Subject: UPS for our regional server rooms

We run about 300 small server rooms and sell fitted ones to other operators. We need a floor-standing online UPS: three-phase 400 V 50 Hz in, single-phase 230 V out, 30 kVA / 24 kW, with its batteries inside. We expect to build 800 a year.

At full load it must run for at least 5 minutes on battery, with room to add a third more battery later. One person changes the batteries while the load runs from the mains, and site rules (ISO 11228-1) limit each lift to 25 kg. If the power section fails, a technician should have it open for repair within 30 minutes, with the load still fed.

The space is 600 mm wide, 950 mm deep and 1700 mm high, with aisles in front and behind. The floor takes 800 kg. The cabinet is rolled in over a hard floor, levelled, and bolted down with M10 anchors. Once loaded, it must withstand a 1000 N shove at its top from any side. Three cables of 22 to 32 mm diameter come up through the floor at the rear, with M8 lugs.

Rooms reach 40 °C, and their ventilation can remove 2 kW from the UPS. They are dusty and pipes sometimes drip, so we ask for IP51. Safety is to IEC 62040-1; in particular, a test finger must not reach live parts during a battery change.

Our works cost must stay under €9,000 with batteries. Our works is a sheet-metal and switchgear shop. We can pay for press tools only for parts used many times in each cabinet, and the assembly hoist lifts 50 kg.

Please send us a proposal with the weak points named.

Regards,
Purchasing and Technical Services

# The design

## What 24 kW asks of the cabinet

The output current is 30,000 / 230 = 130 A. I allow 1.5 kW of loss, so the converter draws 25.5 kW. That is 25,500 / (1.73 × 400) = 37 A a phase from the mains, or 25,500 / 384 = 66 A from a 384 V battery.

The output peaks at 230 × 1.41 = 325 V. A DC link of ±400 V stays above that, so rectifier and inverter can share one neutral.

## Where 300 kg of battery goes

Common 12 V 9 Ah blocks weigh 2.65 kg and serve the cost aim. Thirty-two in series, tapped in the middle, give ±192 V. Three such strings carry 22 A each; I estimate 7 minutes, still to be tested. Two strings would give less than two thirds of that, under 5 minutes.

| Choice | Option | Result |
|---|---|---|
| Battery unit | One tray per string | 32 × 2.65 = 85 kg: too heavy |
| | Loose blocks on shelves | 96 blocks with bare tabs to handle: unsafe |
| | **Cartridge of 8 blocks** | 21.2 kg of blocks, about 24.8 kg complete |
| Place | Beside the electronics | At 600 wide, four cartridges leave under 80 mm |
| | Above the electronics | Heavy lifts at head height, and easier to tip |
| | **Below, four levels of four** | Low mass; the fourth level is the reserve |
| Converter legs | Three-level | 32 switches and gate drives for eight legs; less loss |
| | **Two-level** | 16 switches; 1.5 kW fits the 2 kW allowed |
| Power section | Fixed and wired | Nine heavy leads to undo |
| | **Drawer on a blind-mating dock** | Four screws, then pull |

Five cartridges across would need about 634 mm, so four at 111 mm pitch set the width. Chokes, power stage and controls stand above the batteries; terminals and contactors stand behind them.

## Changing a battery with the load on

The cartridges slide between guide strips, the outer ones also along the side walls, and plug in at the rear. The socket floats 2 mm sideways and 1 mm up or down. The plug's blades end 21 mm inside wells only 11 mm wide, which a test finger enters by 18.5 mm at most, and the socket's contacts start 6 mm inside tubes with a mouth of about 7 × 16 mm. The test finger's wedge-shaped tip enters a 7 mm mouth by 2 + (3.5 − 2.1) / 0.33 = 6.2 mm, so it can touch them. They must sit 2 mm deeper. Plugged in, the blades reach 8 mm past the contacts' grip as drawn; 8 − 2 = 6 mm is still enough, so the blades stay as they are.

A catch stops the cartridge after 203 mm. The centre of its blocks, 268 mm from its front, is then still 65 mm behind the shelf's edge. Pressing the catch frees it.

## Keeping the load fed during a repair

Thyristors carry the load from the bypass supply on a fault. A make-before-break hand switch then bridges the converter. The power drawer slides out 410 mm, and its nine blades and six plugs leave the dock.

Before that, the link must discharge. Each half has 4 × 4700 µF across 6.8 kΩ, a time constant of 128 s. Together the halves hold 800 V, and from there to 60 V takes 128 × ln(13.3) = 331 s, about five and a half minutes.

## Chokes and copper

Eight identical chokes serve rectifier, inverter and battery. Each has 48 turns on a 50 × 60 mm limb, with a 3 mm gap crossed twice:

- L = 4π·10⁻⁷ × 48² × 0.003 / 0.006 = 1.45 mH.
- At a 150 A peak, B = 0.00145 × 150 / (48 × 0.003) = 1.5 T.
- The 8 × 2.5 mm strip carries 66 / 20 = 3.3 A/mm² at 384 V. With the blocks down to 10 V it is 25,500 / 320 = 80 A, or 4 A/mm². The battery contactor is rated for just 80 A, so its heating and breaking at that current are to be tested.

The output bar is 25 × 5 mm. At its 9 mm holes it carries 130 / (16 × 5) = 1.6 A/mm².

## Air, dust and drips

Two rows of three fans draw air through the front panel and push it out at the rear. Six fans deliver 1110 m³/h unobstructed; I count on half, about 550 m³/h. The rise is 1500 / (1.2 × 1005 × 0.153) = 8 K. A bulkhead, baffle and dam steer the upper stream through the heat sinks' fins. Foam mats cover inlet and outlet, and foam strips seal the panel and rear covers.

## Standing, rolling and shoving

I take the cabinet at 656 kg, batteries included. A 1000 N sideways shove gives 1000 × 1.49 = 1490 N·m. The weight resists with 6435 × 0.216 = 1390 N·m about the feet. Two brackets inside the rear skirt hold the rest: 100 / 0.346 = 290 N on the farther one. I size them for 600 N, enough even if the cabinet comes out 50 kg lighter. At the anchor's hole that gives 600 × 44 / (33 × 5² / 6) = 192 N/mm², under the 235 N/mm² of S235. Front to back the feet stand 746 mm apart; even if the batteries bring the weight 70 mm forward of the middle, 6435 × 0.30 = 1930 N·m is enough alone.

Each foot is rated for 450 kg, so two opposite feet could carry 800 kg. The castors are rated for 300 kg each.

## Pieces, materials and processes

| Family | Material | Process, and what it asks |
|---|---|---|
| Base, floor brackets | S235, 3 to 6 mm | Laser-cut, folded, powder-coated |
| Posts, walls, skin | DC01, 1.5 and 2 mm | Laser-cut or punched, folded, coated; earthing spots masked |
| Shelves, carriers, inner plates | Galvanised DX51D, mostly 2 mm | Laser-cut or punched, folded; no paint, so earthing screws make contact |
| Cartridge trays and lids, 9,600 of each a year | DX51D, 1.2 mm | Press tools, then folding |
| Choke frames, 12,800 | Stainless 304 | Progressive die; non-magnetic beside the gap |
| Fascia, console bezel | PC-ABS V0 | Moulded, with draft |
| Plugs, sockets, bobbins | PBT-GF30 V0 | Moulded |
| Bars and link plates | Copper | Laser-cut, tinned |
| Heat sinks | Aluminium 6063 | Skived fins, drilled and tapped |
| Air baffle and dam, fuse barriers | GPO-3 | Cut; insulating beside live copper |

Bought parts include the battery blocks, semiconductor modules, capacitors, fans, contactors, NH00 fuses and bases, power supplies, hand switch, castors, feet, latches and glands.

## Building it with a 50 kg hoist

1. Weld and coat the frame; fit castors and feet.
2. Rivet in the shelves, the wired battery wall and the partition.
3. Rivet in the choke deck, 15 kg. With eight 10 kg chokes it would weigh 95 kg, so they are lowered in singly through the open top.
4. Fit the dock, slide in the power drawer (about 35 kg), then fit the controls and the console.
5. Fit the fuse guard, sides, roof and rear covers.
6. Load the cartridges and hang the front panel.

## Check against the brief

The model below still lacks two changes, one to the battery sockets and one to the retainers; both hold up its release.

| Target | Verdict |
|---|---|
| 30 kVA / 24 kW | Sized for it; to be tested |
| 5 minutes on battery | Estimated 7; to be tested |
| A third more battery | Met: the fourth level has its shelf and sockets |
| 25 kg a lift | Met on paper at 24.8 kg; weigh the first one |
| Change with load on | Met on mains only |
| Power section open in 30 minutes | To be tested; five and a half minutes are discharge |
| 600 × 950 × 1700 mm | Met: 523 × 855 over latches and screw heads × 1490, or 1497 with feet fully down |
| 800 kg | Met: 656 kg; about 755 kg if the fourth level comes on top |
| Rolls in | Met on a flat floor |
| M10 anchors, 1000 N shove | Met by calculation, with batteries in |
| Three cables, M8 lugs | Met: three M40 glands, M8 terminals |
| 40 °C, 2 kW of heat | Estimated 1.5 kW and 8 K air rise; to be tested |
| IP51 | To be tested |
| Test finger, IEC 62040-1 | Battery plugs met by their sizes; sockets not met as drawn, and to be tested once changed; the full standard to be tested |
| €9,000 | Not costed; standard blocks, two-level legs and few press tools serve it |
| 800 a year, tooling, hoist | Met by the processes above; deck, chokes and drawer stay under 50 kg. The bare frame, about 65 kg, must be tipped, not lifted, to fit its castors |

Weak spots:

- The cartridge has only 0.2 kg in hand.
- Nothing stops someone pulling a cartridge while the battery is discharging. Its contacts are meant to part at charging current only. The retainer in front of each level needs a switch that opens the battery contactor before a cartridge can move, and a label that slackening it during a mains failure cuts off the load. During a change the load then has no battery behind it.
- Two-level legs give about 24 / 25.5 = 94% efficiency. Losses and junction temperatures rest on catalogue data.
- On an uneven floor two castors could carry 328 kg each, above their rating. Roll the cabinet in before loading the batteries.
- Without batteries the brackets won't hold the full shove.
- Terminals need the rear aisle, and the control boards need the roof off.

design.py (build123d, millimetres) builds the pieces and their assembly, and ends with product, the parts list, where each made piece names the folder of its shop programs. Its other words: bodies: what moves as one, the first standing still; joins: how the copies of a body hold; joints: a tree, each at 0 in the pose drawn; stops: copies that meet at the end of a range; order: each copy with the way it comes from, and how far; show: about six seconds of the product at work; limbs: a latch, tab or flap that bends as part of its piece; carries: the load of its use; yearly: how many are made in a year; spec: the ratings, loads, sizes and flows of such a product; drives: what moves each axis; tools: tool points with their payload; harnesses: wires and cables with their ends, holds and runs, cut to length. Part 1 of 6:

FILE: design.py
"""Floor-standing online UPS, 30 kVA, three-phase in and single-phase out, with three of its four battery modules."""

import math

from build123d import *


# ---- Cabinet: x = 0 in the middle, y = 0 at the front of the carcass
HEIGHT, WIDTH = 1490, 523
DEPTH = 838  # from the fascia
SKIN_T, SHEET_T, BASE_T = 1.5, 2, 3  # covers, inner sheet, base
LIP, LIP_HOLE = 24, 14  # usual flange, and its holes from the outer face
CORNER_GAP = 0.5  # between the flanges of a folded corner
CLEAR = {3: 3.4, 4: 4.5, 5: 5.5, 6: 6.6, 8: 9, 12: 13}  # clearance holes by thread
PITCH = {3: 0.5, 4: 0.7, 5: 0.8, 6: 1, 8: 1.25, 12: 1.75}
PILOT = {2.9: 2.3, 3.5: 2.8}  # for tapping screws in plastic
RIVET_HOLE, SMALL_RIVET_HOLE, PCB_HOLE = 4.9, 3.3, 3.2
COATED_HOLE = 5.1  # takes a 4.8 rivet after coating
DRAFT = 0.01  # least slope of a moulded wall
ROOT_R = 0.8  # at the foot of moulded walls, ribs and bosses
LUG_T = 2  # palm of a cable lug
TERMINAL_DEEP = 11  # of the threads in modules and capacitors
SPRING_WASHER = {5: (10, 1), 6: (12, 1.2), 8: (16, 1.6)}  # under the terminal screws
FASCIA_Y, PANEL_Y = -24, -12
HALF, BACK = WIDTH / 2, DEPTH + FASCIA_Y
FLOOR_GAP, BASE_SKIRT = 42, 40
BASE_Z = FLOOR_GAP + BASE_SKIRT
ROOF_SKIRT, SEAM = 50, 1
ROOF_LIP = 22

# ---- Front panel
PANEL_HALF, PANEL_Z, PANEL_GAP = 259.5, 64, 1.5
VENT, VENT_PITCH, VENT_COLUMNS, VENT_ROWS = 11, 20, 11, 55
VENT_X, VENT_Z = 25, 232  # innermost column, lowest row
BADGE_COLUMNS, BADGE_ROWS = 2, 5  # left unpunched in each field
BADGE_W, BADGE_LEFT, BADGE_RIGHT, BADGE_T, BADGE_TOP = 95, 80, 97, 2, 1319
TONGUE = ((246, 1392), (158, 1478))  # half width and top of the two steps that carry the fascia
TONGUE_NOTCH = 2 * TONGUE[0][0] + 4
HOOK_X, HOOK_W, HOOK_Y, HOOK_UP, HOOK_DOWN = 125, 30, 19, 30, 12
TILT, LIFT, HOOK_SLANT = 7, 900, 30  # the panel tilts, then lifts off along its hooks
HOOK_TAPER, HOOK_PLAY = (5, 9), 1  # the tongues find their slots
STAY_X, STAY_Z, STAY_H, STAY_FOOT, STAY_BARB, STAY_SLOT = 236, 180, 14, 17, (8, 5), (9, 66)  # stop the tilting panel
LIFT_WAY = (0, -math.sin(math.radians(HOOK_SLANT)), math.cos(math.radians(HOOK_SLANT)))
MAT_X, MAT_W, MAT_Z, MAT_T, MAT_SQUEEZED = 125, 222, (212, 1332), 6, 4.8
MAT_RAIL_T, MAT_RAIL_FOOT, MAT_RAIL_LIP = 0.8, 13, 12
SEAL_T, SEAL_W, SEAL_SQUEEZE, SEAL_Z = 4, 6, 1.5, (BASE_Z, 1356)
SILL_SEAL = (2 * (PANEL_HALF - 2 * SKIN_T), 14, 12)  # bears on the front of the base

# ---- Fascia, latches and console
FASCIA_Z, FASCIA_WALL, FASCIA_R = (1360, 1488), 3, 4.5
BEVEL_SIDE, BEVEL_LOW, BEVEL_TOP = 11, 14, 4
FASCIA_RIB, FASCIA_BOSS, RIB_X, RIB_Z, FASCIA_SCREW_X = 1.8, 6.6, 145, (1384, 1468), (70, 232)
FASCIA_SCREWS = [(s * x, z) for s in (-1, 1) for xs, z in zip((FASCIA_SCREW_X, [RIB_X]), RIB_Z) for x in xs]
LATCH_X, LATCH_Z, LATCH_RING, LATCH_RING_H, LATCH_DOME, LATCH_RISE = 221, 1435, 38, 2, 31, 7
LATCH_BODY, LATCH_L, LATCH_SHAFT, LATCH_SQUARE = 22, 10.2, 14, 8
CAM_REACH, CAM_W, CAM_T, CAM_RAMP = 32, 20, 4, 8
KEEPER_X, KEEPER_W, KEEPER_PITCH = (162, 184, 202), 36, 20  # foot's end, web, tip
CONSOLE_Z, CONSOLE_Y = 1428, -12.5
POCKET, POCKET_FLOOR = (223, 49), (207, 41)
BEZEL, BEZEL_WALL, BEZEL_SCREW_X = (250, 58), 2, 116
SCREEN = (86, 25)
DISPLAY = (94, 34, 7)
KEYS = [(61, z, 14, 9) for z in (-7, 7)] + [(82, z, 13, 7) for z in (-11.5, 0, 11.5)]  # x, z, width, height
LAMPS = [(-55, z) for z in (-13.5, -4.5, 4.5, 13.5)]
KEYMAT_X, KEYMAT, KEY_PROUD = 71.5, (45, 42, 1.5), 1.5
KEY_SKIRT, KEY_SWITCH_H = 1.8, 2.25
CONSOLE_BOARD, PCB_T = (210, 50), 1.6
CONSOLE_FEET = [(x, y) for x in (-100, 43, 100) for y in (-21, 21)]

# ---- Base, feet and castors
FOOT_X, FOOT_Y, FOOT_D, FOOT_PAD, FOOT_HEX = 216, 34, 45, 14, 8
FOOT_UP, FOOT_DOWN, BOSS_D, BOSS_H = 17, 7, 25, 36
CASTOR_X, CASTOR_Y, CASTOR_H, CASTOR_TOP, CASTOR_HOLES = 185, (150, 630), 70, (100, 80), (80, 60)
CASTOR_T, CASTOR_RACE, ROLLER_D, ROLLER_W, ROLLER_AXLE, TRAIL = 4, 12, 50, 40, 10, 20
CASTOR_PLATE, CHANNEL, CHANNEL_X = (500, 100, 6), (60, 370, 30), 205
GLAND_Y, GLAND_X, GLAND_WINDOW, GLAND_PLATE, GLAND_HOLE = 745, (-90, 0, 90), (288, 72), (330, 110), 40.4
GLAND_SCREWS = [(x, y) for x in (-153, 153) for y in (-42, 42)]
ANCHOR_X, ANCHOR_W, ANCHOR_FOOT, ANCHOR_H, ANCHOR_T = 130, 44, 62, 70, 5  # floor brackets, inside the rear skirt
ANCHOR_HOLE, ANCHOR_REACH, ANCHOR_BOLT_PITCH, ANCHOR_BOLT_Z = 11, 44, 20, 58
ANCHOR_BOLT_X = [s * ANCHOR_X + t * ANCHOR_BOLT_PITCH / 2 for s in (-1, 1) for t in (-1, 1)]

# ---- Frame
BAY = 221  # half the clear width between the inner walls
BAY_PLAY, SKIN_PLAY = 0.5, 2.5  # beside what is riveted between the walls, and behind the posts
SPAN, SKIN_BACK = BAY - BAY_PLAY, BACK + SKIN_PLAY
POST_WEB, POST_FLANGE, POST_TOP, WALL_TOP = 60, 35, 1486, 1480
SLING_HOLE, SLING_Z = 22, 1440  # for a shackle in each post, with roof and sides off
WALL_TAB, WALL_TAB_Y, JIG_HOLE, JIG_Z = 30, (250, 530), 10, 125  # tabs place the walls on the base, and pins the posts on the walls, for welding
SKIN_HOLE, SKIN_SHOULDER, SKIN_HEAD = 7, (6, 6), (11, 3)  # sides and roof are screwed tight in front, and ride on shoulder screws behind
PLATE_HALF, PLATE_SCREW_X, SKIN_SCREW_X = 241.5, 234, 249
SIDE_SCREW_Z, ROOF_SCREW_Z = (130, 550, 970, 1390), 1477
SIDE_LIP, SIDE_LIP_INSET = 15, 66
BAY_Y, BATTERY_WALL_Y, PARTITION_Y, DECK_END = 26, 615, 670, 690
LEVEL_Z, LEVEL_PITCH, LEVELS, FILLED = 108, 186, 4, 3
SHELF_Z = [LEVEL_Z + k * LEVEL_PITCH for k in range(LEVELS)]
DECK_Z = LEVEL_Z + LEVELS * LEVEL_PITCH
POWER_Z, CONTROL_Z = 1084, 1284  # tops of the carriers' rails
RIVET_Y, RAIL_END = (90, 330, 570), 20
UPRIGHT_Z, UPRIGHT_RIVET_Z = (84, 826), (130, 455, 780)  # battery wall and partition
GUIDE_ENDS, GUIDE_H, GUIDE_NOSE, GUIDE_TIP = (36, 576), 8, 10, 0.3  # strips between the cartridges
GUIDE_Y, GUIDE_TAB = (70, 300, 560), 24  # their tabs in the shelf
RETAINER_X, RETAINER_H, RETAINER_LIP, RETAINER_DROP, RETAINER_NOTCH = 204, 25, 18, 8, (46, 8)
RETAINER_SCREW = 13  # below the shelf
BOND_X = 166  # earthing screws in the rear lips of shelves and deck
FAN_PLATE_H, FAN_PLATE_Z = 210, (959, 1171)
BLANK_H, BLANK_Z = 176, 764
INTERFACE_H, INTERFACE_Z, INTERFACE_Y = 114, 1335, 42
HEAD_H, HEAD_Z, HEAD_WINDOW = 72, 1430, (214, 50)
EAR_SCREW = 18  # from the top and bottom of a front plate
REAR_LIP = 14
TERMINAL_COVER_Z, TERMINAL_COVER_SCREWS = (84, 850), (110, 465, 820)
REAR_COVER_Z, REAR_COVER_SCREWS = (852, 1466), (890, 1160, 1430)
COVER_SEAL = (12, 2 * (PLATE_HALF - LIP), 3)  # in the seams of the rear covers
LANE, TIE_RAIL_W, TIE_SLOT, TIE_RIVETS = 18, 40, (8, 14), 20  # cables are tied to the webs between the slots
FLAT_RAILS, TOP_RAIL, LEG_RAIL = [(255, 1026), (425, 1026)], (520, 1350), (625, 1150)  # y, z of their faces
DUCT_Y, DUCT_RAIL_Z = 782, (735, 880, 1230)
TIE_EYE, TIE_WEB = 5, 4  # pairs of square holes for single ties
SIDE_STUD, ROOF_STUD, EARTH_STUD_L, EARTH_COLLAR = (620, 1300), (150, 740), 16, (13, 4)  # y, z on the right side; x, y
SIDE_BOND, ROOF_BOND, FRAME_BOND = (BACK / 2, 1400), (700, 1400), (740, 215)  # y, z of earth screws in the inner walls
DECK_BOND, DOCK_BOND, DOCK_SCREW = (750, 838), (600, 1110), (205, 1210)  # the same, and x, z of that in the dock plate
COVER_STUD_X, COVER_STUD_Z = -160, (1420, 150)  # earth studs of the rear covers
SIGNAL_ENTRY, SIGNAL_EXIT = (-40, 30), (-60, 1400)  # the installer's signal cables pass the interface plate and the rear cover
EXHAUST_SLOT, EXHAUST_PITCH, EXHAUST_COUNT, EXHAUST_Z = (40, 6), (50, 14), (8, 28), 1085
EXHAUST_MAT = 410

# ---- Battery cartridges and their sockets
CART_W, CART_L, CART_H, CART_T, CART_PITCH, CART_OUT = 107, 582, 158, 1.2, 111, 620
CART_X = [(k - 1.5) * CART_PITCH for k in range(4)]
BLOCK, BLOCK_TAB, BLOCK_Y, BLOCK_PITCH, BLOCKS = (94, 65, 151), 4.5, 40, 65.2, 8  # 12 V blocks stand on end
TAB_Y, TAB_Z, TAB = 20, 129, (6.3, 0.8, 10)  # the blocks' push-on tabs
GAS_SLOT, GAS_PITCH, GAS_X = (16, 4), 10, -30  # vents of the cartridges and the wall behind them
LID_LIPS, LID_RIVETS, LINER_T = (18, 9), [(42, 25), (42, 133)], 0.5
SPACER, SPACER_WALL, SPACER_Z = (8, 520, 20), 1.5, 45  # leaves 2 for the blocks' tolerance and their tape
CATCH_Y, CATCH_L, CATCH_W, CATCH_SLANT, CATCH_PRESS = 205, 95, 40, 4, 2  # stops a cartridge well before it tips
CATCH_TAIL, CATCH_SLIT, CATCH_NOTCH, CART_KEY = (8, 20), 2, (12, 5), (8, 7)
HANDLE_W, HANDLE_L, HANDLE_GRIP, HANDLE_RISE, HANDLE_HOLES, HANDLE_Z = 20, 148, 110, 28, 134, 83
HOLDER, HOLDER_AT, HOLDER_HOLES, CLIP, CLIP_PITCH = (80, 22), (-8, 40), 70, (10, 17, 17), 39
PLUG_Z, PLUG_FLANGE, PLUG_HOLES, SOCKET_FLANGE, SOCKET_HOLES, FLANGE_T = 100, (68, 30), 56, (46, 66), 52, 3
WELL_L, WELL_WALL, WELL_PLAY, WELL_LEAD_IN = 41, 1.6, 0.2, 2.5  # the plug's two wells, sunk into the cartridge
BLADE_T, BLADE_W, BLADE_L, BLADE_TAIL, BLADE_EAR = 2, 6, 20, (4, 7), (0.7, 1.2)
TUBE_X, TUBE, TUBE_L, TUBE_WALL, TUBE_R, TUBE_LEAD_IN, TUBE_DRAFT = 9, (10.6, 19.4), 44, 2.1, 3, 0.4, 0.5
LEAF_T, LEAF_BOX, LEAF_PRESS, LEAF_Z, LEAF_FLARE = 0.8, (6.2, 15, 20), 0.9, (22, 34.5, 38), 1.6  # knee, crest and tip
LEAF_SHANK, LEAF_TAB, LANCE, LANCE_RISE, LANCE_SLIT = 17, (6.3, 8), (3, 11), 0.55, 1
SOCKET_WINDOW, SOCKET_FLOAT, SHOULDER, SHOULDER_HEAD = (42, 39), (2, 1), (5.5, 3.1), (14, 3.9)  # the sockets float on shoulder screws, whose heads stop the cartridge
BUS_X, BUS, BUS_Z, BUS_POSTS, BUS_LUG_Z, BUS_TAP_RISE = (-111, 0, 111), (20, 3), (145, 815), (320, 690), (155, 510), 34
WALL_BACK, SOCKET_Y = BATTERY_WALL_Y + SHEET_T, BATTERY_WALL_Y - FLANGE_T
LEAF_X, SHANK_W = TUBE_X + (LEAF_BOX[0] - LEAF_T) / 2, LEAF_BOX[1] - 6 * LEAF_T

# ---- Choke deck
CORE, STACK, CORE_GAP = 150, 60, 3  # EI 150
LIMB = CORE / 6
CORE_LIFT, CORE_BOLT_Y = 4, CORE / 2 - LIMB / 2
CORE_BOLT_Z = (CORE_LIFT + LIMB / 2, CORE_LIFT + 4.5 * LIMB + CORE_GAP)
CORE_BOLTS = [(y, z) for y in (-CORE_BOLT_Y, CORE_BOLT_Y) for z in CORE_BOLT_Z]
BOBBIN_PLAY, BOBBIN_WALL, BARREL_R, COIL_BUILD, COIL_MARGIN, WRAP_T = 0.3, 2, 4, 20, 5, 0.8
TURNS, STRIP, LAMINATION = 48, (8, 2.5), 0.2
CHOKE_FOOT, CHOKE_SCREW, FRAME_COLLAR = 26, (47, 62), 1.7
LUG, LUG_Y, LUG_Z, LUG_PEG, PEG_HEAD, PEG_Z = (14, 85, 3), 13, 55, 4, (6, 1.2), (62, 88)
LUG_HOLDER_W, LUG_HOLDER_T, LUG_HOLDER_LIP, LEAD_OUT = 46, 3, (16, 2), 8  # the strip's ends lap the lugs so far
CHOKE_X, CHOKE_Y = 160, (165, 335, 505)  # columns: rectifier, battery, inverter
DECK_RIB, DECK_RIB_Y, SHELF_RIB_Y = (420, 22, 16), (80, 250, 420, 590), (220, 420)
FILM_D, FILM_H, FILM_PITCH, FILM_X, FILM_Y = 64.3, 130, 28.5, [(k - 2.5) * 70 for k in range(6)], 644
INVERTER_STUD_X, STAR_STUD_X, STAR_EAR = 78, (135, 170), 30
RISER = (16, CLEAR[6], 16)  # lifts the line terminals and their lugs above the neutral bar
CAP_POST = 6  # height of the capacitors' terminals
BYPASS_SINK_L, BRACKET_W, BYPASS_BULKHEAD, BYPASS_PROBE = 110, 104, (192, 168), (-38, 98)
RING_D, RING_BORE, RING_H, RING_HOLES, RING_FOOT = 68, 44, 36, 84, (14, 3)  # common-mode core round the three phases
RING_AT, RING_PLATE_W, RING_PLATE_Y, RING_SCREW_PITCH = (-105, 730), 104, (668, 769), 70
RING_LIP, RING_TIE_Z, RING_TIE_PITCH = 108, 98, 22

# ---- Power stage
CARRIER_HALF, POWER_END, POWER_SIDE, CONTROL_END = 219.5, 580, 130, 600
CARRIER_OUT, DRAWER_RAIL_END, STOP_X, STOP_SHOULDER, STOP_HEAD = 410, 45, 206, (6.5, 2.4), (14, 3)  # screws under the carrier run in its rails, hold it down and stop it
PLUG_RAIL_Y, PLUG_RAIL_TOP, BLADE_WINDOW, BLADE_END, MIDPOINT_X, MIDPOINT_POSTS, MIDPOINT_Z = 530, 1276, (34, 22), 612, 102, 66, 1250
DOCK_Y, DOCK_Z, DOCK_RIVET_Z, DOCK_FLOAT = 592, (1190, 1283), (1230, 1270), 1  # the power module plugs into it
BAR_CLIP, CLIP_SLOT, DOCK_PLUG, DOCK_FLANGE, DOCK_LATCH = (30, 18, 27), 24, (21, 11, 16), (4, 2), (1.3, 1.2, 0.6)  # the latch: gap, arm, barb
DOCK_PLUG_X, LINK_PLUG_X, DOCK_PLUG_Z = (-116, -51, 30, 180, -192), -154, 1262  # four drivers and the fans
SINK_W, SINK_H, SINK_BASE, SINK_L, SINK_Y, SINK_PITCH = 100, 103, 16, 230, 272, 102
FINS, FIN_T, SINK_WINDOW, SINK_SILL = 17, 1.6, 90, 12
SINK_X = [(k - 1.5) * SINK_PITCH for k in range(4)]
SINK_SCREW_X, BULKHEAD_W, BULKHEAD_SCREW_X = 12, 426, (-102, 0, 102)
BULKHEAD_H, BAFFLE_T, BAFFLE_SCREW_Z, DAM, DAM_Y = 120, 2, 113, (20, 35, 3), 252  # they lead the air through the fins
MODULE, MODULE_BASE, MODULE_HOLES, MODULE_PITCH = (34, 94, 30), 3, 80, 23  # module 34
LEG_X, MODULE_Y = 25, 55  # on the sink
LEGS = [x + s * LEG_X for x in SINK_X for s in (-1, 1)]
CAN_D, CAN_H, CAN_PITCH, CAN_Y = 76, 143, 32, (118, 202)
CAN_SHEET, CAN_HOLE, CAN_NUT = 1, 22, (30, 19, 16)  # the cans are live: a sheet and shouldered nuts part them from the carrier
LINK_Z = POWER_Z + SHEET_T + CAN_SHEET + CAN_H + CAP_POST  # the link plates lie on the cans
LEG_DROP, LEG_BUSH = 15, (10, 5.5)  # the modules lie lower, so that the phase bars pass under the plates
LEG_Z = LINK_Z - LEG_DROP
SINK_TOP = LEG_Z - MODULE[2] - POWER_Z - SHEET_T  # above the floor that carries it
LINK_HALF, LINK_T, LINK_SHEET, LINK_TAB = 198, 2, 1, 215
BUSH_D, CREEPAGE = 12, 12  # the sheet between the plates stands out so far
LINK_NOTCH_Y = (115, 245)  # in both sides of the plus plate
STRAP_GAP = 8  # between the midpoint strap and either plate, 400 V
SNUBBER, SNUBBER_TAB, SNUBBER_OFF = (17, 42, 28), (8, 0.8), (6.5, 5)  # its case stands beside and above its tabs
DRIVER, DRIVER_Y, SENSOR_Y, PHASE_POST_Y = (100, 122), 167, 203, 278  # from the front of the sink
DRIVER_FEET = [(x, y) for x in (-45, 45) for y in (-36, 56)]
GATE_PINS, GATE_TAB = [(x, y) for x in (-13, 13) for y in (38, 43)], (2.8, 0.8, 8)  # on the thyristor module
IGBT_TAB_X, IGBT_TAB_Y, IGBT_TAB, IGBT_SHOULDER = (13, 8.5), 43, (0.5, 2.8, 7.5), 22  # gate and emitter, push-on tabs 2.8 x 0.5
PHASE_BAR, PHASE_JOG, TAB_CLEAR, STANDOFF, TALL_STANDOFF = (16, 3), 126, 9, 10, 30
SINK_PROBE, SINK_PROBE_Y = (4, 8), 22  # thermistor under the driver board, dipping into the sink
RESISTOR, RESISTOR_FOOT, RESISTOR_FEET, RESISTOR_LUG = (50, 16, 16), (10, 8, 2), [(-20, -11.5), (20, 11.5)], 35
BLEEDER, BLEEDER_LUGS, BLEEDER_OFF = (16, 100), 84, (18, 20)  # its tube lies beside and above its lugs
WALL_TIE_Y, LOW_TIES = 430, [(320, 112), (430, 112), (110, 112), (340, 92), (440, 92)]  # on the carrier's sides
TAP_BODY, TAP_REACH, LINK_TAG = (16, 14, 48), 11, (12, 0.8)  # fuse holders that are bolted straight to a bar
FAN, FAN_T, FAN_HOLES, FAN_FLANGE, FAN_BORE, FAN_HUB, FAN_ARM = 120, 38, 105, 5, 115.6, 54, 4.5
FAN_X, GRILLE, GRILLE_PITCH, FAN_HANDLE_X, FAN_HANDLE_Z, FAN_TIE, FAN_PLUG = (-124, 0, 124), 8, 10, 202, 12, (-45, 82), (-150, 58)

# ---- Controls
SWITCH_AT, SWITCH, SWITCH_L, SWITCH_HOLES, SWITCH_SHAFT = (135, 15), 80, 140, 64, 10  # on the interface plate
SWITCH_PADS, SWITCH_PAD = (-29, 0, 29), (20, 32, 4)  # inverter, bypass, load
SWITCH_HOOD, HOOD_WALL, HOOD_SLOT, HOOD_BARB, SWITCH_CORNER = (12, 70), 1.5, 16, 0.8, 4  # over the case, and behind it
CARD_AT, CARD, CARD_FACE, CARD_HOLES = (-155, 10), (60, 30, 110), (84, 38, 1.5), 74
PORTS = [(-10, -11, 32, 14), (-50, -12, 24, 18), (36, -10, 37, 16)]  # nine-pin D-sub, emergency-off plug, two RJ45 of the parallel bus: x, z, width, height
JACK_PITCH, JACK_PEGS = 19, (11.43, 5)  # the pegs: apart, and from the board's edge
SERIAL_PEGS = (25, 9.1)  # apart, and from the board's edge
JUMPER = (18, 30)  # its splice: y, and how far below the plug
PORT_BOARD, PORT_HOLES, PORT_BOARD_AT = (170, 70), (160, 46), (-10, 80)
CONTROL_BOARD, CONTROL_HOLES, CONTROL_BOARD_AT = (280, 160), (135, 150), (-40, 290)
SUPPLY, SMALL_SUPPLY = ((159, 97, 30), 78, 7), ((99, 82, 30), 55, 5)  # case, pitch of the fixing holes, terminals
SUPPLIES = {"Mains supply": ((-115, 540), SUPPLY), "Link supply": ((115, 540), SUPPLY), "Bypass supply": ((-110, 435), SMALL_SUPPLY)}  # their terminals face the middle
SUPPLY_STEP, SUPPLY_MOUTH_Z, SUPPLY_PITCH, AUX_CONTACT = (14, 16), 22, 9.5, 120
FLOOR_TIE, LIP_TIE_X, PROBE_TIE_X = (0, 455), 14, -90
START_AT, START_BEZEL, START_CAP, START_STROKE, START_BLOCK = (30, 32), (29, 10), 20, 4, (30, 40, 45)  # starts the UPS from its battery

# ---- Rear compartment
POLE_PITCH, BAR, STUD_L, STUD_HEAD, STUD_RIBS = 46, (25, 5), 25, (12.5, 1.8), (8.09, 2)
FUSE_SHIFT = 4  # room for a barrier between the last fuse and the neutral's insulators
POLE_X = [(k - 4) * POLE_PITCH - FUSE_SHIFT * (k < 6) for k in range(9)]  # L1, L2, L3, battery plus, minus, bypass, N in, N out, output
FUSED, NEUTRAL_X, OUTPUT_X = POLE_X[:6], POLE_X[6:8], POLE_X[8]
FUSE_Z, BAR_HOLES, STUD_OFF = 350, 80, 40
FUSE_BODY, FUSE_BLADE, FUSE_SAG, FUSE_GRIPS, FUSE_GRIP = (30, 49, 48), (6, 78.5, 15), 13, 45, (10, 2, 10)  # NH00 fuse
FUSE_BASE, FUSE_FLOOR, FUSE_BASE_HOLES, FUSE_TERMINALS = (30, 120, 26), 7, 25, 100  # NH00 base
JAW, JAW_GAP, JAW_TOP, FUSE_THREAD = (2, 12), 56.5, 57, 16
INVERTER_FUSE = (700, 1190)  # y, z on the right inner wall
POLE_Z = (FUSE_Z - BAR_HOLES / 2, FUSE_Z + BAR_HOLES / 2)
POST_H, SMALL_POST_H, POST_STUD, INSERT_SHARE = 40, 30, 9, 0.35  # busbar insulators
GUARD_HALF, GUARD_Z, GUARD_T, GUARD_OFF = 217, (235, 445), 2, 100  # over the fuses
GUARD_POST_X, GUARD_POST_Z, BARRIER_OFF, BARRIER_Z, BARRIER_TAB, BARRIER_TAB_Z = 207.5, (245, 420), 27.5, (255, 435), 20, (290, 400)
CT, CT_WINDOW, CT_HOLES = (60, 79, 30), (30.5, 10.5), 44
EARTH_Z, EARTH_L, EARTH_BOLT_X, EARTH_STUD_X = 160, 260, 115, (-80, -40, 0, 40, 80)
DIN_Z, DIN_L, DIN_SCREW_X, DIN_W, DIN_TROUGH, DIN_H, DIN_T = 610, 360, 165, 35, 27, 7.5, 1  # DIN rail 35 x 7.5
CONTACTOR, SMALL_CONTACTOR, END_STOP = (55, 114, 130), (45, 58, 73), (10, 46, 30)
MOUTH, COIL_PITCH, TAP_CHAMBER = 8, 8, 6
POLE_SHARE = 5 / 16  # pitch of a contactor's poles, in its widths
POLE_DEEP, TAP_DEEP, COIL_DEEP = 0.4, 0.22, 0.08  # the terminals' distance from the rail, in depths of the device
POLE_LINK, LINK_STUDS = (52, 34, 4), (14, 22)  # bars that join a contactor's poles
FILTER_BOARD, FILTER_BOARD_T, FILTER_HOLES, FILTER_AT = (300, 110), 2, (145, 100), (-5, 767)
PRECHARGE = [(-44, 510), (-80, 510)]  # plus, minus
SENSE_Z, SENSE_X, SENSE_TIE, COIL_WIRE_Z, COIL_TIE, RISER_TIES = 458, 203, 40, 697, 24, (530, 665)  # ways of the small wires
GROMMETS, GROMMET_HOLE = [(-46, 215), (46, 215), (75, 500), (-130, 215)], 40
PROBE_AT, PROBE_L = (83, 508), 10  # the batteries' thermistor

UP = (Align.CENTER, Align.CENTER, Align.MIN)
DOWN = (Align.CENTER, Align.CENTER, Align.MAX)
CUT = Mode.SUBTRACT
RIGHT, LEFT, REAR, FRONT, ABOVE, BELOW = (1, 0, 0), (-1, 0, 0), (0, 1, 0), (0, -1, 0), (0, 0, 1), (0, 0, -1)


# ======== Features


def both(size):
    return (-size, size)


def around(middle, length):
    return (middle - length / 2, middle + length / 2)


def corners(wide, high, at=(0, 0)):
    return [(u, v) for u in around(at[0], wide) for v in around(at[1], high)]


def level(z):
    return Plane.XY.offset(z)


def upright(y):
    """The plane of x and z at y; its normal points to the front."""
    return Plane.XZ.offset(-y)


def slab(xs, ys, zs, mode=Mode.ADD):
    with Locations((min(xs), min(ys), min(zs))):
        Box(*(abs(b - a) for a, b in (xs, ys, zs)), align=Align.MIN, mode=mode)


def drill(spots, way, d, deep):
    with Locations(*[Plane(spot, z_dir=way) for spot in spots]):
        Cylinder(d / 2, deep, align=UP, mode=CUT)


def hexagon(flats, z, high, mode=Mode.ADD):
    with BuildSketch(level(z)) as outline:
        RegularPolygon(flats / 2, 6, major_radius=False)
    extrude(outline.sketch, high, mode=mode)


def perforate(plane, size, spots, deep):
    """A field of rectangular holes, through all that lies within deep of the plane."""
    hole = Solid.make_box(*size, 2 * deep, Plane((-size[0] / 2, -size[1] / 2, -deep)))
    add(Compound([hole.moved(plane.location * Location(spot)) for spot in spots]), mode=CUT, clean=False)


def grid(pitch, count, at=(0, 0)):
    return [(at[0] + (i - (count[0] - 1) / 2) * pitch[0], at[1] + (j - (count[1] - 1) / 2) * pitch[1]) for i in range(count[0]) for j in range(count[1])]


def folded(plane, t, *points, inner=1):
    """The section of a sheet along its middle line; inner: the radius of its bends, in thicknesses."""
    tight, wide = inner * t, (inner + 1) * t
    line = [Vector(*point) for point in points]
    ways = [(b - a).normalized() for a, b in zip(line, line[1:])]
    pairs = list(zip([ways[0], *ways], [*ways, ways[-1]]))
    mitres = [Vector(-(a + b).Y, (a + b).X) * (t / 2 / (1 + a.dot(b))) for a, b in pairs]
    left, right = ([p + m * side for p, m in zip(line, mitres)] for side in (1, -1))
    with BuildSketch(plane) as section:
        Polygon(*right, *left[::-1], align=None)
        for (a, b), one, other in list(zip(pairs, left, right))[1:-1]:
            for corner, radius in zip((one, other), (tight, wide) if a.cross(b).Z > 0 else (wide, tight)):
                fillet(section.vertices().sort_by_distance(corner)[0], radius)
    return section.sketch


def flange(edge, out, up, t, high, length, wings=0, inner=1):
    """A square flange. edge: the middle of its outer corner; wings: how far its straight part outruns the bend at each end."""
    plane, outer = Plane(edge, x_dir=out, z_dir=Vector(out).cross(Vector(up))), (inner + 1) * t
    with BuildSketch(plane) as bend:
        with Locations((-outer, outer)):
            Circle(outer)
            Circle(inner * t, mode=CUT)
            Rectangle(outer, outer, align=(Align.MIN, Align.MAX), mode=Mode.INTERSECT)
    with BuildSketch(plane) as leg:
        with Locations((0, outer)):
            Rectangle(t, high - outer, align=(Align.MAX, Align.MIN))
    for outline, long in ((bend.sketch, length), (leg.sketch, length + 2 * wings)):
        extrude(outline.moved(Location(plane.z_dir * -long / 2)), long, dir=plane.z_dir)


def pan(plane, us, vs, t, lips, way=1, inset=0):
    """A sheet with its outer face on the plane, and flanges of the heights lips at us[0], us[1], vs[0], vs[1] (0: none).
    way: the side of the plane that it lies on; inset: how far the last two flanges end short of the corners."""
    up = plane.z_dir * way
    u0, u1, v0, v1 = (end + side * 2 * t * bool(lip) for end, side, lip in zip((*us, *vs), (1, -1, 1, -1), lips))
    u, v = (u0 + u1) / 2, (v0 + v1) / 2
    with BuildSketch(plane) as web:
        with Locations((u, v)):
            Rectangle(u1 - u0, v1 - v0)
    extrude(web.sketch, t, dir=up)
    shut = all(lips) and not inset
    for end, side, lip in zip(us, (-1, 1), lips[:2]):
        if lip:
            flange(plane.from_local_coords((end, v)), plane.x_dir * side, up, t, lip, v1 - v0, 2 * t * shut)
    for end, side, lip in zip(vs, (-1, 1), lips[2:]):
        if lip:
            length = us[1] - us[0] - 2 * inset if inset else u1 - u0
            flange(plane.from_local_coords((u, end)), plane.y_dir * side, up, t, lip, length, (t - CORNER_GAP) * shut)


def roots(piece, plane, inner_only=False):
    """The edges of the piece's largest face on the plane; inner_only: just those round what stands on it."""
    floor = piece.faces().filter_by(lambda face: face.is_coplanar(plane)).sort_by(SortBy.AREA)[-1]
    return [edge for wire in floor.inner_wires() for edge in wire.edges()] if inner_only else floor.edges()


def tie_eyes(plane, along_u, along_v=()):
    """Two holes for each cable tie, at the sides of a bundle that runs along u or v."""
    reach = TIE_EYE + TIE_WEB
    spots = [(u, w) for u, v in along_u for w in around(v, reach)] + [(w, v) for u, v in along_v for w in around(u, reach)]
    perforate(plane, (TIE_EYE, TIE_EYE), spots, 2 * SHEET_T)


def stud_terminals(planes):
    """M8 studs with their nuts, as parts of a bought unit."""
    with Locations(*planes):
        Cylinder(4, 16, align=UP)
    with BuildSketch(*(plane.offset(LUG_T) for plane in planes)) as nuts:
        RegularPolygon(6.5, 6, major_radius=False)
    extrude(nuts.sketch, 6.5)


def flat(us, vs, t, *holes):
    """A flat piece on z = 0; holes: (diameter, places)."""
    with BuildPart() as piece:
        with BuildSketch():
            with Locations((us[0], vs[0])):
                Rectangle(us[1] - us[0], vs[1] - vs[0], align=Align.MIN)
            for d, spots in holes:
                with Locations(*spots):
                    Circle(d / 2, mode=CUT)
        extrude(amount=t)
    return piece.part


def ear_holes(high):
    return corners(2 * PLATE_SCREW_X, high - 2 * EAR_SCREW)


def recessed_plate(high, face_y, sill=0):
    """A front plate that is screwed to the posts by its ears and set back between the walls. sill: how far its lower edge is folded forward."""
    ear, web, face, bend = SKIN_T - SHEET_T / 2, BAY - 0.5 - SHEET_T / 2, face_y + SHEET_T / 2, 2 * SHEET_T * bool(sill)
    section = folded(level(bend - high / 2), SHEET_T, (-PLATE_HALF, ear), (-web, ear), (-web, face), (web, face), (web, ear), (PLATE_HALF, ear))
    extrude(section, high - bend, dir=ABOVE)
    if sill:
        flange((0, face_y + SHEET_T, -high / 2), BELOW, FRONT, SHEET_T, sill + SHEET_T, 2 * (web - 2.5 * SHEET_T))
    drill([(x, SKIN_T, z) for x, z in ear_holes(high)], FRONT, CLEAR[5], SHEET_T)


# ======== Base and frame

FRONT_PLATES = [(BLANK_Z, BLANK_H), *((z, FAN_PLATE_H) for z in FAN_PLATE_Z), (INTERFACE_Z, INTERFACE_H), (HEAD_Z, HEAD_H)]
POST_Y = around(BACK / 2, BACK - 2 * SKIN_T - POST_WEB)
UPRIGHT_RIVET_Y = (BATTERY_WALL_Y + LIP_HOLE, PARTITION_Y - LIP_HOLE)
PINNED = ((SLING_Z, SLING_HOLE), (JIG_Z, JIG_HOLE))
DOCK_RIVETS = [(DOCK_Y + LIP_HOLE, z) for z in DOCK_RIVET_Z]


def make_base_pan():
    with BuildPart() as base:
        pan(Plane.XY, both(HALF), (0, BACK), BASE_T, [BASE_SKIRT] * 4, way=-1)
        for x in both(HOOK_X):  # slots for the panel's hooks
            slab(around(x, HOOK_W + 2 * HOOK_PLAY), around(HOOK_Y, SHEET_T + 4), (0, -BASE_T), CUT)
        slab(around(0, GLAND_WINDOW[0]), around(GLAND_Y, GLAND_WINDOW[1]), (0, -BASE_T), CUT)
        drill([(x, GLAND_Y + y, 0) for x, y in GLAND_SCREWS], BELOW, 5, BASE_T)  # tapped M5
        perforate(Plane.XY, (BASE_T, WALL_TAB + 0.3), [(x, y) for x in both(BAY + BASE_T / 2) for y in WALL_TAB_Y], 2 * BASE_T)
        tips = [spot for x in both(CASTOR_X) for y in CASTOR_Y for spot in corners(*CASTOR_HOLES, (x, y))]
        drill([(x, y, 0) for x, y in tips], BELOW, 11, BASE_T)  # room for the tips of the castors' bolts
        with BuildSketch(upright(BACK)):  # the floor brackets follow the levelling
            with Locations(*[(x, ANCHOR_BOLT_Z - BASE_Z) for x in ANCHOR_BOLT_X]):
                SlotCenterToCenter(2 * FOOT_DOWN, CLEAR[6], rotation=90)
        extrude(amount=BASE_T, mode=CUT)
    return base.part


def make_floor_bracket():
    """Anchors the levelled cabinet; its floor bolt is reached through the gland plate's window."""
    with BuildPart() as bracket:
        pan(Plane.XZ, around(0, ANCHOR_W), (0, ANCHOR_H), ANCHOR_T, (0, 0, ANCHOR_FOOT, 0))
        drill([(x, 0, ANCHOR_BOLT_Z) for x in around(0, ANCHOR_BOLT_PITCH)], FRONT, 6, ANCHOR_T)  # tapped M6
        drill([(0, -ANCHOR_REACH, 0)], ABOVE, ANCHOR_HOLE, ANCHOR_T)  # anchor M10
    return bracket.part


def make_castor_plate():
    long, wide, thick = CASTOR_PLATE
    tapped = [spot for x in both(CASTOR_X) for spot in corners(*CASTOR_HOLES, (x, 0))]
    return flat(around(0, long), around(0, wide), thick, (8, tapped))


def make_base_channel():
    wide, long, high = CHANNEL
    with BuildPart() as channel:
        pan(Plane.XY, around(0, wide), around(0, long), BASE_T, (high, high, 0, 0), way=-1)
    return channel.part


def make_foot_boss():
    with BuildPart() as boss:
        Cylinder(BOSS_D / 2, BOSS_H, align=DOWN)
        chamfer(boss.edges().filter_by(GeomType.CIRCLE).sort_by(Axis.Z)[0], 1)
        Hole(6)  # tapped M12
    return boss.part


def make_post():
    """One post serves all four corners: both flanges carry every hole, tapped M5."""
    plates = [z + dz for z, high in FRONT_PLATES for dz in both(high / 2 - EAR_SCREW)] + [*TERMINAL_COVER_SCREWS, *REAR_COVER_SCREWS]
    holes = [(PLATE_SCREW_X, z) for z in plates] + [(SKIN_SCREW_X, z) for z in (*SIDE_SCREW_Z, ROOF_SCREW_Z)]
    with BuildPart() as post:
        pan(Plane.YZ, around(0, POST_WEB), (0, POST_TOP - BASE_Z), SHEET_T, (POST_FLANGE, POST_FLANGE, 0, 0))
        drill([(x - BAY - SHEET_T, -POST_WEB / 2, z - BASE_Z) for x, z in holes], REAR, 5, POST_WEB)
        drill([(0, y, z - BASE_Z) for y in both(DUCT_Y + LIP_HOLE - POST_Y[1]) for rail in DUCT_RAIL_Z for z in around(rail, TIE_RIVETS)], RIGHT, COATED_HOLE, SHEET_T)
        for z, d in PINNED:
            drill([(0, 0, z - BASE_Z)], RIGHT, d, SHEET_T)
        slab(around(STAY_X - BAY - SHEET_T, STAY_SLOT[0]), around(0, POST_WEB), (STAY_Z - BASE_Z, STAY_Z - BASE_Z + STAY_SLOT[1]), CUT)
    return post.part


def make_inner_wall():
    rivets = [(y, z - LIP_HOLE) for y in RIVET_Y for z in (*SHELF_Z, DECK_Z, POWER_Z, CONTROL_Z)]
    rivets += [(y, z) for y in UPRIGHT_RIVET_Y for z in UPRIGHT_RIVET_Z]
    rivets += [spot for rail in TIE_RAILS for spot in tie_rail_rivets(rail)] + DOCK_RIVETS
    screws = [SIDE_BOND, ROOF_BOND, FRAME_BOND, DECK_BOND, DOCK_BOND, *((INVERTER_FUSE[0], z) for z in around(INVERTER_FUSE[1], FUSE_BASE_HOLES))]
    edge = SKIN_T + 2 * SHEET_T
    with BuildPart() as wall:
        slab((0, SHEET_T), (edge, BACK - edge), (0, WALL_TOP - BASE_Z))
        for y in WALL_TAB_Y:
            slab((0, SHEET_T), around(y, WALL_TAB), (-BASE_T, 0))
        for d, spots in ((COATED_HOLE, rivets), (5, screws), *((d, [(y, z) for y in POST_Y]) for z, d in PINNED)):  # tapped M5 for the screws
            drill([(0, y, z - BASE_Z) for y, z in spots], RIGHT, d, SHEET_T)
    return wall.part


TIE_RAILS = [Plane((0, y, z), RIGHT, ABOVE) for y, z in (*FLAT_RAILS, TOP_RAIL)]
TIE_RAILS += [Plane((0, y, z), RIGHT, FRONT) for y, z in (LEG_RAIL, *((DUCT_Y, z) for z in DUCT_RAIL_Z))]
ON_TOP, BEHIND_LEGS, DUCT_FOOT, DUCT_MIDDLE, DUCT_HEAD = range(len(FLAT_RAILS), len(TIE_RAILS))


def tie_rail_rivets(rail):
    return [tuple(rail.from_local_coords((0, v, -LIP_HOLE)))[1:] for v in around(0, TIE_RIVETS)]


def make_tie_rail():
    with BuildPart() as rail:
        pan(Plane.XY, both(SPAN), around(0, TIE_RAIL_W), SHEET_T, (LIP, LIP, 0, 0), way=-1)
        drill([(-BAY, y, -LIP_HOLE) for y in around(0, TIE_RIVETS)], RIGHT, RIVET_HOLE, 2 * BAY)
        perforate(Plane.XY, TIE_SLOT, grid((LANE, 0), (2 * (BAY // LANE), 1)), 2 * SHEET_T)
    return rail.part


def deck_sheet(end, bonds):
    pan(Plane.XY, both(SPAN), (BAY_Y, end), SHEET_T, [LIP] * 4, way=-1)
    drill([(-BAY, y, -LIP_HOLE) for y in RIVET_Y], RIGHT, RIVET_HOLE, 2 * BAY)
    drill([(x, end, -LIP_HOLE) for x in bonds], FRONT, 5, SHEET_T)  # tapped M5
    for x in CART_X:  # pass the catches' tails and the keys of the cartridges below
        slab(around(x, CATCH_NOTCH[0]), (BAY_Y, BAY_Y + SHEET_T), (-LIP, CATCH_NOTCH[1] - LIP), CUT)


GUIDE_X = (-CART_PITCH, 0, CART_PITCH)
RETAINER_SCREW_X = (-RETAINER_X, *GUIDE_X, RETAINER_X)


def make_shelf():
    with BuildPart() as shelf:
        deck_sheet(BATTERY_WALL_Y, both(BOND_X))
        drill([(x, BAY_Y, -RETAINER_SCREW) for x in RETAINER_SCREW_X], REAR, 5, SHEET_T)  # tapped M5
        perforate(Plane.XY, (SHEET_T + 0.2, GUIDE_TAB + 0.5), [(x, y) for x in GUIDE_X for y in GUIDE_Y], 2 * SHEET_T)
    return shelf.part


def guide_strip():
    with BuildPart() as strip:
        slab(GUIDE_ENDS, (0, GUIDE_H), around(0, SHEET_T))
        for y in GUIDE_Y:
            slab(around(y, GUIDE_TAB), (-SHEET_T, 0), around(0, SHEET_T))
    return strip.part


def make_cartridge_guide():
    """Its nose is ground to a wedge, which turns a cartridge's corner aside."""
    nose, bevel = GUIDE_ENDS[0], (SHEET_T - GUIDE_TIP) / 2 / math.tan(math.radians(GUIDE_NOSE))
    with BuildPart() as guide:
        add(guide_strip())
        with BuildSketch(Plane.XZ):
            Polygon((nose, GUIDE_TIP / 2), (nose + bevel, SHEET_T / 2), (nose, SHEET_T / 2), align=None)
            mirror(about=Plane.XZ)
        extrude(amount=GUIDE_H, dir=REAR, mode=CUT)
    return guide.part


def make_retainer():
    """An angle before the cartridges' lower edge, screwed on at both sides of each; with its screws slackened it drops below the shelf."""
    top = RETAINER_DROP - SEAM
    with BuildPart() as bar:
        pan(Plane.XZ, both(BAY - SHEET_T), (top - RETAINER_H, top), SHEET_T, (0, 0, 0, RETAINER_LIP))
        with BuildSketch(Plane.XZ):
            with Locations(*[(x, RETAINER_DROP / 2 - RETAINER_SCREW) for x in RETAINER_SCREW_X]):
                SlotOverall(RETAINER_DROP + 5, CLEAR[5], rotation=90)
            with Locations(*[(x, top - RETAINER_H) for x in CART_X]):  # when dropped, it passes the catches below
                Rectangle(*RETAINER_NOTCH, align=(Align.CENTER, Align.MIN))
        extrude(amount=SHEET_T, mode=CUT)
    return bar.part


def rail_angle(overhang):
    middle = RIVET_Y[1]
    pan(Plane.XY, (-LIP, 0), both(middle - RIVET_Y[0] + overhang), SHEET_T, (0, LIP, 0, 0), way=-1)
    drill([(0, y - middle, -LIP_HOLE) for y in RIVET_Y], LEFT, RIVET_HOLE, SHEET_T)


def make_carrier_rail():
    with BuildPart() as rail:
        rail_angle(RAIL_END)
    return rail.part


def make_drawer_rail():
    with BuildPart() as rail:
        rail_angle(DRAWER_RAIL_END)
        with BuildSketch():
            with Locations((STOP_X - BAY, 0)):
                SlotOverall(CARRIER_OUT + STOP_SHOULDER[0] + SEAM, STOP_SHOULDER[0] + SEAM, rotation=90)
        extrude(amount=-SHEET_T, mode=CUT)
    return rail.part


def make_gland_plate():
    return flat(around(0, GLAND_PLATE[0]), around(0, GLAND_PLATE[1]), SHEET_T, (CLEAR[5], GLAND_SCREWS), (GLAND_HOLE, [(x, 0) for x in GLAND_X]))  # gland hole M40


def make_blank_cover():
    with BuildPart() as cover:
        pan(upright(SKIN_T - SHEET_T), both(PLATE_HALF), around(0, BLANK_H), SHEET_T, (0, 0, REAR_LIP, REAR_LIP), way=-1, inset=LIP)
        drill([(x, SKIN_T, z) for x, z in ear_holes(BLANK_H)], FRONT, CLEAR[5], SHEET_T)
    return cover.part


# ======== Skin


def make_side_panel():
    lip = HALF - PLATE_HALF - SEAM
    with BuildPart() as side:
        pan(Plane.YZ, around(0, SKIN_BACK), (SEAM, HEIGHT - ROOF_SKIRT - SEAM - BASE_Z), SKIN_T, (lip, lip, SIDE_LIP, SIDE_LIP), way=-1, inset=SIDE_LIP_INSET)
        drill([(SKIN_SCREW_X - HALF, -SKIN_BACK / 2, z - BASE_Z) for z in SIDE_SCREW_Z], REAR, SKIN_HOLE, SKIN_BACK)
    return side.part


def make_roof():
    with BuildPart() as roof:
        pan(Plane.XY, both(HALF), (0, SKIN_BACK), SKIN_T, (ROOF_SKIRT, ROOF_SKIRT, ROOF_LIP, ROOF_LIP), way=-1)
        drill([(x, 0, ROOF_SCREW_Z - HEIGHT) for x in both(SKIN_SCREW_X)], REAR, SKIN_HOLE, SKIN_BACK)
    return roof.part


def rear_sheet(zs, screws):
    pan(Plane.XZ, both(PLATE_HALF), (0, zs[1] - zs[0]), SKIN_T, (0, 0, REAR_LIP, REAR_LIP), inset=LIP)
    drill([(x, 0, z - zs[0]) for x in both(PLATE_SCREW_X) for z in screws], FRONT, CLEAR[5], SKIN_T)


def make_terminal_cover():
    with BuildPart() as cover:
        rear_sheet(TERMINAL_COVER_Z, TERMINAL_COVER_SCREWS)
    return cover.part


def make_rear_cover():
    with BuildPart() as cover:
        rear_sheet(REAR_COVER_Z, REAR_COVER_SCREWS)
        perforate(Plane.XZ, EXHAUST_SLOT, grid(EXHAUST_PITCH, EXHAUST_COUNT, (0, EXHAUST_Z - REAR_COVER_Z[0])), 2 * SKIN_T)
        drill([(SIGNAL_EXIT[0], 0, SIGNAL_EXIT[1] - REAR_COVER_Z[0])], FRONT, GROMMET_HOLE, SKIN_T)
    return cover.part


VENTS = [
    (side * (VENT_X + column * VENT_PITCH), VENT_Z + row * VENT_PITCH - PANEL_Z)
    for side in (-1, 1)
    for column in range(VENT_COLUMNS)
    for row in range(VENT_ROWS)
    if column >= BADGE_COLUMNS or row < VENT_ROWS - BADGE_ROWS
]


def make_front_panel():
    """Origin: the middle of the face's lower edge."""
    bend, lip, top = 2 * SKIN_T, -PANEL_Y - PANEL_GAP, FASCIA_Z[0] - PANEL_Z
    (wide, shoulder), (narrow, crown) = ((x, z - PANEL_Z) for x, z in TONGUE)
    half = [(PANEL_HALF - bend, bend), (PANEL_HALF - bend, top), (wide, top), (wide, shoulder), (narrow, shoulder), (narrow, crown)]
    with BuildPart() as panel:
        with BuildSketch(Plane.XZ):
            Polygon(*half, *((-x, z) for x, z in half[::-1]), align=None)
            with Locations((0, CONSOLE_Z - PANEL_Z)):
                Rectangle(BEZEL[0] + 10, BEZEL[1] + 10, mode=CUT)  # the console passes
            with Locations(*[(x, z - PANEL_Z) for x, z in FASCIA_SCREWS]):
                Circle(2, mode=CUT)
        extrude(amount=SKIN_T, dir=REAR)
        for side in (-1, 1):
            flange((side * PANEL_HALF, 0, (bend + top) / 2), (side, 0, 0), REAR, SKIN_T, lip, top - bend)
        flange((0, 0, 0), BELOW, REAR, SKIN_T, lip, 2 * (PANEL_HALF - bend), bend)
        perforate(Plane.XZ, (VENT, VENT), VENTS, 2 * SKIN_T)
    return panel.part

def make_panel_hook():
    """Its slanting tongue drops into a slot of the base and draws the panel home."""
    back, mid, (aside, along) = PANEL_Y + SKIN_T + SHEET_T / 2, SHEET_T / 2, HOOK_TAPER
    tongue = [(HOOK_Y - (z + BASE_T / 2) * math.tan(math.radians(HOOK_SLANT)), z) for z in (mid, -HOOK_DOWN)]
    with BuildPart() as hook:
        extrude(folded(Plane.YZ, SHEET_T, (back, HOOK_UP), (back, mid), *tongue), HOOK_W / 2, both=True)
        with BuildSketch(Plane((0, *tongue[1]), RIGHT, Vector(RIGHT).cross(Vector(LIFT_WAY)))):
            Polygon((HOOK_W / 2 - aside, 0), (HOOK_W / 2, 0), (HOOK_W / 2, along), align=None)
            mirror(about=Plane.YZ)
        extrude(amount=SHEET_T, both=True, mode=CUT)
    return hook.part


PIVOT = (0, 2 * BASE_T, BASE_Z - 2 * BASE_T)  # the hooks roll over the base's front bend


def make_panel_stay():
    """It reaches through a slot of the post, and its barb ends the tilt. Eased back and lifted, the panel comes free."""
    (long, deep), tilt, low = STAY_BARB, math.radians(TILT), SEAM
    barb = PIVOT[1] + (SKIN_T + SHEET_T - PIVOT[1]) * math.cos(tilt) + (STAY_Z - PIVOT[2]) * math.sin(tilt)
    back = PANEL_Y + SKIN_T + SHEET_T / 2
    with BuildPart() as stay:
        extrude(folded(level(low), SHEET_T, (STAY_FOOT, back), (0, back), (0, barb + long)), STAY_H, dir=ABOVE)
        slab(around(0, SHEET_T), (barb, barb + long), (-deep, low))
    return stay.part


def make_badge():
    left, right = around(0, BADGE_W)
    with BuildPart() as badge:
        with BuildSketch():
            with BuildLine():
                Polyline((right, -BADGE_RIGHT), (right, 0), (left, 0), (left, -BADGE_LEFT))
                middle = (0, -(BADGE_LEFT + BADGE_RIGHT) / 2)
                TangentArc((left, -BADGE_LEFT), middle, tangent=(1, 0))
                TangentArc((right, -BADGE_RIGHT), middle, tangent=(-1, 0))
            make_face()
        extrude(amount=BADGE_T, dir=ABOVE)
    return badge.part


def make_filter_mat():
    return flat(around(0, MAT_W), around(0, MAT_Z[1] - MAT_Z[0]), MAT_T)


def make_exhaust_mat():
    return flat(around(0, EXHAUST_MAT), around(0, EXHAUST_MAT), MAT_T)


def mat_rail(long):
    """A Z section with a sloping web, spot-welded to its cover by its foot; the mat's edge is tucked under its lip."""
    mid = MAT_RAIL_T / 2
    with BuildPart() as rail:
        section = folded(Plane.XZ, MAT_RAIL_T, (MAT_RAIL_FOOT, mid), (MAT_SQUEEZED, mid), (0, MAT_SQUEEZED + mid), (-MAT_RAIL_LIP, MAT_SQUEEZED + mid))
        extrude(section, long / 2, both=True)
    return rail.part


def make_filter_rail():
    return mat_rail(MAT_Z[1] - MAT_Z[0])


def make_exhaust_rail():
    return mat_rail(EXHAUST_MAT)


def mat_ledge(mat_wide):
    with BuildPart() as ledge:
        pan(Plane.XY, (0, MAT_RAIL_FOOT), around(0, mat_wide - 2 * (MAT_RAIL_LIP + SEAM)), MAT_RAIL_T, (MAT_T, 0, 0, 0))
    return ledge.part


def make_filter_ledge():
    return mat_ledge(MAT_W)


def make_exhaust_ledge():
    return mat_ledge(EXHAUST_MAT)


def make_panel_seal():
    return flat(around(0, SEAL_W), (0, SEAL_Z[1] - SEAL_Z[0]), SEAL_T)


def make_sill_seal():
    long, deep, high = SILL_SEAL
    return flat(around(0, long), around(0, deep), high)


def make_cover_seal():
    wide, long, thick = COVER_SEAL
    return flat(around(0, long), around(0, wide), thick)


def bevelled(front, back, corner=0):
    """A body with flat, slanting sides between two rectangles that lie square to y: (y, half width, bottom, top)."""
    with BuildPart() as body:
        for y, half, low, high in (front, back):
            with BuildSketch(upright(y)):
                with Locations((0, (low + high) / 2)):
                    Rectangle(2 * half, high - low)
        loft(ruled=True)
        if corner:
            fillet(body.edges().group_by(Axis.Y)[1], corner)
    return body.part


def fascia_body(wall):
    """The fascia's outer shape, or the room inside a wall of that thickness."""
    high, run = FASCIA_Z[1] - FASCIA_Z[0], PANEL_Y - FASCIA_Y
    side, low, top = (FASCIA_R * math.hypot(run, bevel) / run for bevel in (BEVEL_SIDE, BEVEL_LOW, BEVEL_TOP))
    rows = [(PANEL_Y + k * run, PANEL_HALF + k * BEVEL_SIDE - side, low - k * BEVEL_LOW, high + k * BEVEL_TOP - top) for k in (FASCIA_R / run - 1, 2)]
    with BuildPart() as body:
        with BuildSketch(Plane.XZ):
            with Locations((0, high / 2)):
                Rectangle(2 * (PANEL_HALF - FASCIA_R), high - 2 * FASCIA_R)
        extrude(amount=-FASCIA_Y, taper=1)
        add(bevelled(*rows), mode=Mode.INTERSECT)
        offset(amount=FASCIA_R - wall, kind=Kind.ARC)
        split(bisect_by=Plane.XZ)
    return body.part


POCKET_Y, POCKET_Z = CONSOLE_Y - 0.5, CONSOLE_Z - FASCIA_Z[0]


def console_pocket():
    return bevelled((FASCIA_Y, POCKET[0] / 2, *around(POCKET_Z, POCKET[1])), (POCKET_Y, POCKET_FLOOR[0] / 2, *around(POCKET_Z, POCKET_FLOOR[1])), corner=2)
